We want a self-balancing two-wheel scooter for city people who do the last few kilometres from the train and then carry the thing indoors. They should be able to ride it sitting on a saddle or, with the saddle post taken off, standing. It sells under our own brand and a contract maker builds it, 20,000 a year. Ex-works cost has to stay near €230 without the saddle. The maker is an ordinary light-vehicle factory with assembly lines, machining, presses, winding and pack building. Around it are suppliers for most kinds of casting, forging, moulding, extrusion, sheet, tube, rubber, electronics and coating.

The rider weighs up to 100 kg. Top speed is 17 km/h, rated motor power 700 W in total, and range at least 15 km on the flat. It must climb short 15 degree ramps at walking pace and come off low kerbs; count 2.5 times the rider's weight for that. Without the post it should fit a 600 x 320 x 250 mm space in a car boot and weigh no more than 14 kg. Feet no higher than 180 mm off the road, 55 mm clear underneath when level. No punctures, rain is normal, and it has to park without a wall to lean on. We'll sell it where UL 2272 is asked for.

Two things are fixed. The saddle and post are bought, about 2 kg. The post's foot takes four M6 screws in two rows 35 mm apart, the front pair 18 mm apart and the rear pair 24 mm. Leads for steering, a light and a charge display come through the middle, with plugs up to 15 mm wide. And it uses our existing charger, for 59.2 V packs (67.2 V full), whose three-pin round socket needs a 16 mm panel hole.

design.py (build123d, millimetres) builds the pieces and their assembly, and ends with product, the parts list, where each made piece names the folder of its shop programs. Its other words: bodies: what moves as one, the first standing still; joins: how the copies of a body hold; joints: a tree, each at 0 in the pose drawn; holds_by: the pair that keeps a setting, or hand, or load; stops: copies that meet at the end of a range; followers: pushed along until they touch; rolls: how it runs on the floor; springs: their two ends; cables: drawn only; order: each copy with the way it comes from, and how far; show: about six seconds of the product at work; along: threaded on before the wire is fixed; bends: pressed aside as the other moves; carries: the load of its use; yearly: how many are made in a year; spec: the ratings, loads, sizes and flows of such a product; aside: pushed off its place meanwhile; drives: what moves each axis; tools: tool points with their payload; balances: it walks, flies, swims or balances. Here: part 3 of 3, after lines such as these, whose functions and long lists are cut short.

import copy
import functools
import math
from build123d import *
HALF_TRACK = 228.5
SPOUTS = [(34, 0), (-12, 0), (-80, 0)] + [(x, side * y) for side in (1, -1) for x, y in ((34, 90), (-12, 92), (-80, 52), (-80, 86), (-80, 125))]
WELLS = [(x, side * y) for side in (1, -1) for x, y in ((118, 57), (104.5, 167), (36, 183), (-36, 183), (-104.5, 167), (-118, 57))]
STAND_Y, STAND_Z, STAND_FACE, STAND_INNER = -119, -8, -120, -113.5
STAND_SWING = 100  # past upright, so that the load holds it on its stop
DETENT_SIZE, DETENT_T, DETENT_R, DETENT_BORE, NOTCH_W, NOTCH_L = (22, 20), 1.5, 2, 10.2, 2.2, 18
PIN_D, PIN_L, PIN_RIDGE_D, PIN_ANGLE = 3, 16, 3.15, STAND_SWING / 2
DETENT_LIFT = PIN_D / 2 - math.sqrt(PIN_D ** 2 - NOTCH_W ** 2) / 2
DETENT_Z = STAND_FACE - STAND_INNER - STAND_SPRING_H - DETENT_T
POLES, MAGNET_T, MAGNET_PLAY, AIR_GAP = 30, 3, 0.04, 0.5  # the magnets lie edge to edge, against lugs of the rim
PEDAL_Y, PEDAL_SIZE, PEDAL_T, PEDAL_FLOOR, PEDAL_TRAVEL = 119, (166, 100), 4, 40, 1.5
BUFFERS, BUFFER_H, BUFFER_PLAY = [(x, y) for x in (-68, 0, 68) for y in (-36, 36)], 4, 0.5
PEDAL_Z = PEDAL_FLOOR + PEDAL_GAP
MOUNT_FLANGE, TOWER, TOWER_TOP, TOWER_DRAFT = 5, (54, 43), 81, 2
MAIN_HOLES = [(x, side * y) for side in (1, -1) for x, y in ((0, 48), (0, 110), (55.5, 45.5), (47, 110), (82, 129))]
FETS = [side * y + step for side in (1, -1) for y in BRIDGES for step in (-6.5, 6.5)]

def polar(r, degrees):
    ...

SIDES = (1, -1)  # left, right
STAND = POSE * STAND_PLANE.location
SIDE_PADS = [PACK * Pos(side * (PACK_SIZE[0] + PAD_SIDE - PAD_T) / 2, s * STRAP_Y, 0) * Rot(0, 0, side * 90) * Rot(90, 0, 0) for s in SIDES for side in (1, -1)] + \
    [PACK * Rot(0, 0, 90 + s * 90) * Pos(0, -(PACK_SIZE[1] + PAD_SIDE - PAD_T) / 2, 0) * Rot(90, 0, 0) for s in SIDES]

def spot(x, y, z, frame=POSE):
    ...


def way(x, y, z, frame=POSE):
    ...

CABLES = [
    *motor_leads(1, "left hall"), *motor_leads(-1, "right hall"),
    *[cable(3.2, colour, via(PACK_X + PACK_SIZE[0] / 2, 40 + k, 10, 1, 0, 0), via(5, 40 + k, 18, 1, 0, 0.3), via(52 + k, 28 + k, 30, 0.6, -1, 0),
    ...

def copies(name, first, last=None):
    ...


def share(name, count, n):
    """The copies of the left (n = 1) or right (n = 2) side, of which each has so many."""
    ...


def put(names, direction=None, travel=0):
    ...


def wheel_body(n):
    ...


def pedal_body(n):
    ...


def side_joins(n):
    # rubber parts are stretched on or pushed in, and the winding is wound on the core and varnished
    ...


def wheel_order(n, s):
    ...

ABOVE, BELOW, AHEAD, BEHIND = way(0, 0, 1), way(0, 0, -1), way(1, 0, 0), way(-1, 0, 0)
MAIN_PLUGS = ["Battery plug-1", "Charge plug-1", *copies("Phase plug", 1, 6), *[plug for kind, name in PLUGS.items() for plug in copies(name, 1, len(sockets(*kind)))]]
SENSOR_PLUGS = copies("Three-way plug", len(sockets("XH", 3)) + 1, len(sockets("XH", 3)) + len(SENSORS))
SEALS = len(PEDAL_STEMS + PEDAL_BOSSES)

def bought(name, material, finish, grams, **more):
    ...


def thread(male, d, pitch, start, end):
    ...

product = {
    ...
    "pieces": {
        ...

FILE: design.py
        "Steering plug": bought("JST XHP-5 plug", "PA6", "white plastic", 0.5),
        "Post light plug": bought("sleeved round plug, 3-way", "PVC", "#27392f plastic", 2),
        "Charge socket": bought("charge socket GX16, 3-pin, 5 A", "zinc", "chrome", 9, threads=thread(True, 16, 1, 0, -11)),
        "Charge cap": bought("rubber dust cap for a GX16 socket", "rubber EPDM", "black rubber", 0.9),
        "Power button": bought("sealed momentary push button switch 16 mm, 72 V 0.5 A", "stainless steel 304", "stainless steel", 12, threads=thread(True, 16, 1, 0, -13)),
        "Lamp": bought("LED lamp 12 V 1 W in a metal body, for a 16 mm hole", "brass C360", "chrome", 14, threads=thread(True, 16, 1, 0, -16)),
        "Panel nut": bought("panel nut M16 x 1", "brass C360", "nickel", 3, threads=thread(False, 16, 1, 0, 3)),
        "Grommet": bought("slit cable grommet 18 x 9", "rubber EPDM", "black rubber", 1.8),
        "Drain spout": bought("rubber drain spout for a 6 mm countersunk hole, with lips that hang open", "rubber EPDM", "black rubber", 0.1),
        "Seam tape": bought("self-adhesive closed-cell EPDM foam tape 3 x 1.5", "foam", "black foam", 1),
        "Vent membrane": bought("waterproof acoustic vent 13, on a self-adhesive polyester ring", "PET", "white plastic", 0.1),
        "Cable tie": bought("cable tie 100 x 2.5, cut short", "PA6", "white plastic", 0.2),
        "Buffer": bought("self-adhesive rubber bumper 12 x 4, 50 Shore A", "rubber CR", "black rubber", 0.5),
        "Sensor magnet": {"bought": "MAGNET 5x2"},
        # its six turns are drawn as a plain ring
        "Stand spring": bought("multi-turn wave spring 15 x 11, 6 turns of 1.8 x 0.35 with 3.5 waves, free length 4.7, 80 N at 3.2", "stainless spring steel 301", "stainless steel", 1.2),
        "Stand pin": bought("hardened centre-grooved pin ISO 8743 3 x 16", "steel C45", "steel", 0.9),
        "Clamp washer": {"bought": "ISO7089 M8"},
        # all machine screws come with a locking patch, which their standard names do not say
        "Clamp screw": {"bought": "ISO4762 M8x20", "finish": "blackened steel"},
        "Mount screw": {"bought": "ISO4762 M6x16", "finish": "blackened steel"},
        "Cover screw": {"bought": "ISO10642 M4x12", "finish": "zinc steel"},
        "Cap screw": {"bought": "ISO7380 M4x10", "finish": "zinc steel"},
        "Strap screw": {"bought": "ISO7045 M4x10"},
        "Board screw": {"bought": "ISO7045 M3x6"},
        "Transistor screw": {"bought": "ISO7045 M3x8"},
        "Heat bar screw": {"bought": "ISO7045 M3x12"},
        "Deck screw": {"bought": "TAPPING 3.5x16"},
        "Foot plate screw": bought("flange head screw for plastics 3.5 x 8", "cold-heading steel C10C", "zinc steel", 1.2, threads=thread(True, 3.5, -1.6, 0, -8)),
    },
    "bodies": {
        "hull": ["Hull-1"],
        "left wheel": wheel_body(1),
        "right wheel": wheel_body(2),
        "stand": ["Stand barrel-1", "Stand rod-1", "Stand foot-1", "Stand pin-1"],
        "detent": ["Detent plate-1"],
        "left foot plate": pedal_body(1),
        "right foot plate": pedal_body(2),
    },
    "joins": [
        *side_joins(1), *side_joins(2),
        ["Badge-1", "Hull-1", "glue"], ["Stand rod-1", "Stand barrel-1", "press"], ["Stand foot-1", "Stand rod-1", "press"], ["Grommet-1", "Post mount-1", "press"],
        ["Stand pin-1", "Stand barrel-1", "press"], ["Charge cap-1", "Charge socket-1", "press"], ["Seam tape-1", "Hull-1", "glue"],
        *[[part, "Hull-1", "press"] for part in copies("Drain spout", 1, len(SPOUTS))],
        *[[part, "Main board-1", "solder"] for part in MAIN_PLUGS + copies("Transistor", 1, len(FETS))],
        *[[plug, board, "solder"] for plug, board in zip(SENSOR_PLUGS, copies("Foot sensor board", 1, 4))],
        *[[pad_, "Battery-1", "glue"] for pad_ in copies("Battery pad", 1, 4) + copies("Side pad", 1, len(SIDE_PADS))],
        *[[part, "Deck-1", "glue"] for part in ["Post collar-1", "Vent membrane-1", *copies("Buffer", 1, 2 * len(BUFFERS)), *copies("Foot seal", 1, 2 * SEALS)]],
    ],
    "joints": [
        {"name": "left wheel", "type": "hinge", "on": "hull", "moves": "left wheel", "at": spot(0, HALF_TRACK, 0), "axis": [0, 1, 0]},
        {"name": "right wheel", "type": "hinge", "on": "hull", "moves": "right wheel", "at": spot(0, -HALF_TRACK, 0), "axis": [0, 1, 0]},
        {"name": "stand", "type": "hinge", "on": "hull", "moves": "stand", "at": spot(0, 0, 0, STAND), "axis": AHEAD, "range": [0, STAND_SWING], "holds_by": ["Detent plate-1", "Stand pin-1"]},
        {"name": "detent", "type": "slide", "on": "hull", "moves": "detent", "at": spot(0, 0, DETENT_Z, STAND), "axis": BEHIND, "range": [0, round(DETENT_LIFT, 2)]},
        {"name": "left foot", "type": "slide", "on": "hull", "moves": "left foot plate", "at": spot(0, PEDAL_Y, PEDAL_Z), "axis": BELOW, "range": [0, PEDAL_TRAVEL],
         "holds_by": ["Foot seal-1", "Foot plate-1"]},
        {"name": "right foot", "type": "slide", "on": "hull", "moves": "right foot plate", "at": spot(0, -PEDAL_Y, PEDAL_Z), "axis": BELOW, "range": [0, PEDAL_TRAVEL],
         "holds_by": [f"Foot seal-{SEALS + 1}", "Foot plate-2"]},
    ],
    "stops": [
        *[{"joint": "stand", "at": end, "between": ["Stand barrel-1", "Hull-1"]} for end in (0, STAND_SWING)],
        *[{"joint": joint, "at": 0, "between": [share("Foot plate screw", 2, n)[0], "Deck-1"]} for n, joint in ((1, "left foot"), (2, "right foot"))],
        *[{"joint": joint, "at": PEDAL_TRAVEL, "between": [f"Foot plate-{n}", "Deck-1"]} for n, joint in ((1, "left foot"), (2, "right foot"))],
    ],
    "followers": [{"joint": "detent", "between": ["Detent plate-1", "Stand pin-1"], "toward": -1}],
    "springs": [{"copy": "Stand spring-1", "from": ["hull", spot(0, 0, STAND_FACE - STAND_INNER, STAND)], "to": ["detent", spot(0, 0, DETENT_Z + DETENT_T, STAND)]}],
    "bends": [[soft, f"Foot plate-{n}"] for n in (1, 2) for soft in share("Buffer", len(BUFFERS), n) + share("Foot seal", SEALS, n)],
    # direct drive: 0.7 N m per A until the teeth saturate, and 0.48 ohms between leads; sine currents of 11 A rated and 40 A at the peak; 434 rpm is 17 km/h and induces 37 V, which leaves 13 N m even at 48 V
    "drives": [{"joint": joint, "by": [f"Stator winding-{n}", share("Magnet", POLES, n)[0]], "rated": 7.7, "peak": 22, "speed": 2600, "brake": False} for n, joint in ((1, "left wheel"), (2, "right wheel"))],
    "balances": True,
    # the rider, standing or seated
    "carries": [{"on": on, "newtons": 1000, "way": BELOW} for on in (["Foot mat-1", "Foot mat-2"], ["Post mount-1"])],
    # the seated rider's weight comes in at the foot of the saddle post
    "tools": [{"on": "Post mount-1", "at": spot(0, 0, TOWER_TOP), "payload_kg": 100}],
    "rolls": {"along": [1, 0, 0], "wheels": [["left wheel", "Tyre-1"], ["right wheel", "Tyre-2"]]},
    "cables": CABLES,
    "order": [
        put(["Hull-1"]), put(["Badge-1"], AHEAD, 10), put(copies("Drain spout", 1, len(SPOUTS)), ABOVE, 65),
        {"group": "stand", "steps": [put(["Stand barrel-1"]), put(["Stand rod-1"], way(0, -1, 0), 20), put(["Stand foot-1"], way(0, -1, 0), 16)]},
        put(["@stand"], BEHIND, 25), *[{"put": [name], "path": [[9 * v for v in AHEAD], [45 * v for v in ABOVE]]} for name in ("Stand spring-1", "Detent plate-1")],
        {**put(["Stand pin-1"], way(*polar(1, PIN_ANGLE), 0, STAND), 45), "aside": {"Detent plate-1": [0.5 * v for v in BEHIND]}},
        put(["Charge socket-1", "Power button-1"], BEHIND, 20),
        {"put": copies("Panel nut", 1, 2), "path": [[14 * v for v in AHEAD], [45 * v for v in ABOVE]]}, put(["Charge cap-1"], BEHIND, 10),
        *wheel_order(1, 1), *wheel_order(2, -1),
        put(copies("Axle clamp", 1, 2), ABOVE, 30), put(copies("Clamp washer", 1, 8), ABOVE, 25), put(copies("Clamp screw", 1, 8), ABOVE, 40),
        put(["Converter board-1"], ABOVE, 65), put(copies("Board screw", 1, 4), ABOVE, 65),

        {"group": "controller", "steps": [
            put(["Main board-1"]), put(MAIN_PLUGS, ABOVE, 10), put(copies("Transistor", 1, 12), ABOVE, 10), put(copies("Insulating film", 1, 2), BELOW, 10),
            put(copies("Heat bar", 1, 2), BELOW, 10), put(copies("Insulating bush", 1, 12), ABOVE, 10), put(copies("Transistor screw", 1, 12), ABOVE, 15)]},
        put(["@controller"], ABOVE, 50), put(copies("Board screw", 5, 4 + len(MAIN_HOLES)) + copies("Heat bar screw", 1, 4), ABOVE, 55),
        put(copies("Foot sensor board", 1, 4), ABOVE, 25), put(SENSOR_PLUGS, ABOVE, 25), put(copies("Board screw", 5 + len(MAIN_HOLES), 12 + len(MAIN_HOLES)), ABOVE, 30),
        {"group": "pack", "steps": [put(["Battery-1"]), put(copies("Battery pad", 1, 2), BELOW, 10), put(copies("Battery pad", 3, 4), ABOVE, 10),
                                    *[put([f"Side pad-{k}"], way(0, 0, 1, place), 10) for k, place in enumerate(SIDE_PADS, 1)]]},
        put(copies("Battery strap", 1, 2), ABOVE, 55), put(["@pack"], ABOVE, 55), put(copies("Battery strap", 3, 4), ABOVE, 30), put(copies("Strap screw", 1, 8), ABOVE, 35),
        put(["Post mount-1"], ABOVE, 50), put(copies("Mount screw", 1, 4), ABOVE, 110),
        # the post's leads go down through the mount with their plugs and their tie on, and the grommet follows
        put(["Cable tie-1"], ABOVE, 15), put(["Grommet-1"], ABOVE, 10), put(["Seam tape-1"], ABOVE, 25),
        *[{"group": f"foot plate {n}", "steps": [put([f"Foot plate-{n}"]), put([f"Foot mat-{n}"], ABOVE, 10), put(share("Sensor magnet", 2, n), BELOW, 10)]} for n in (1, 2)],
        {"group": "deck", "steps": [
            put(["Deck-1"]), put(["Lamp-1"], AHEAD, 25), {"put": ["Panel nut-3"], "path": [[15 * v for v in BEHIND], [70 * v for v in BELOW]]},
            put(["Vent membrane-1", *copies("Buffer", 1, 2 * len(BUFFERS)), *copies("Foot seal", 1, 2 * SEALS)], ABOVE, 15),
            put(["@foot plate 1"], ABOVE, 40), put(["@foot plate 2"], ABOVE, 40), put(copies("Foot plate screw", 1, 4), BELOW, 40)]},
        put(["@deck"], ABOVE, 75), put(copies("Deck screw", 1, len(WELLS)), BELOW, 75), put(["Post collar-1"], ABOVE, 15),
        put(["Status board-1", "Steering plug-1", "Post light plug-1"], [-1, 0, 0], 60),
    ],
    "show": [
        {"move": {"left foot": PEDAL_TRAVEL, "right foot": PEDAL_TRAVEL}, "seconds": 0.5},
        {"move": {"roll": 700}, "seconds": 2},
        {"move": {"roll": 0}, "seconds": 2},
        {"move": {"left foot": 0, "right foot": 0, "stand": STAND_SWING}, "seconds": 1.5},
    ],
    "spec": {"grams": 11800, "volts": 59.2, "watts": 700,
             # the rider, seated or standing, and a foot on the stand
             "loads": [{"on": "Post mount-1", "newtons": 1000, "way": BELOW, "at": spot(0, 0, TOWER_TOP)},
                       *[{"on": "Deck-1", "newtons": 1000, "way": BELOW, "at": spot(0, s * PEDAL_Y, PEDAL_FLOOR)} for s in SIDES],
                       {"joint": "stand", "newtons": 150}]},
}
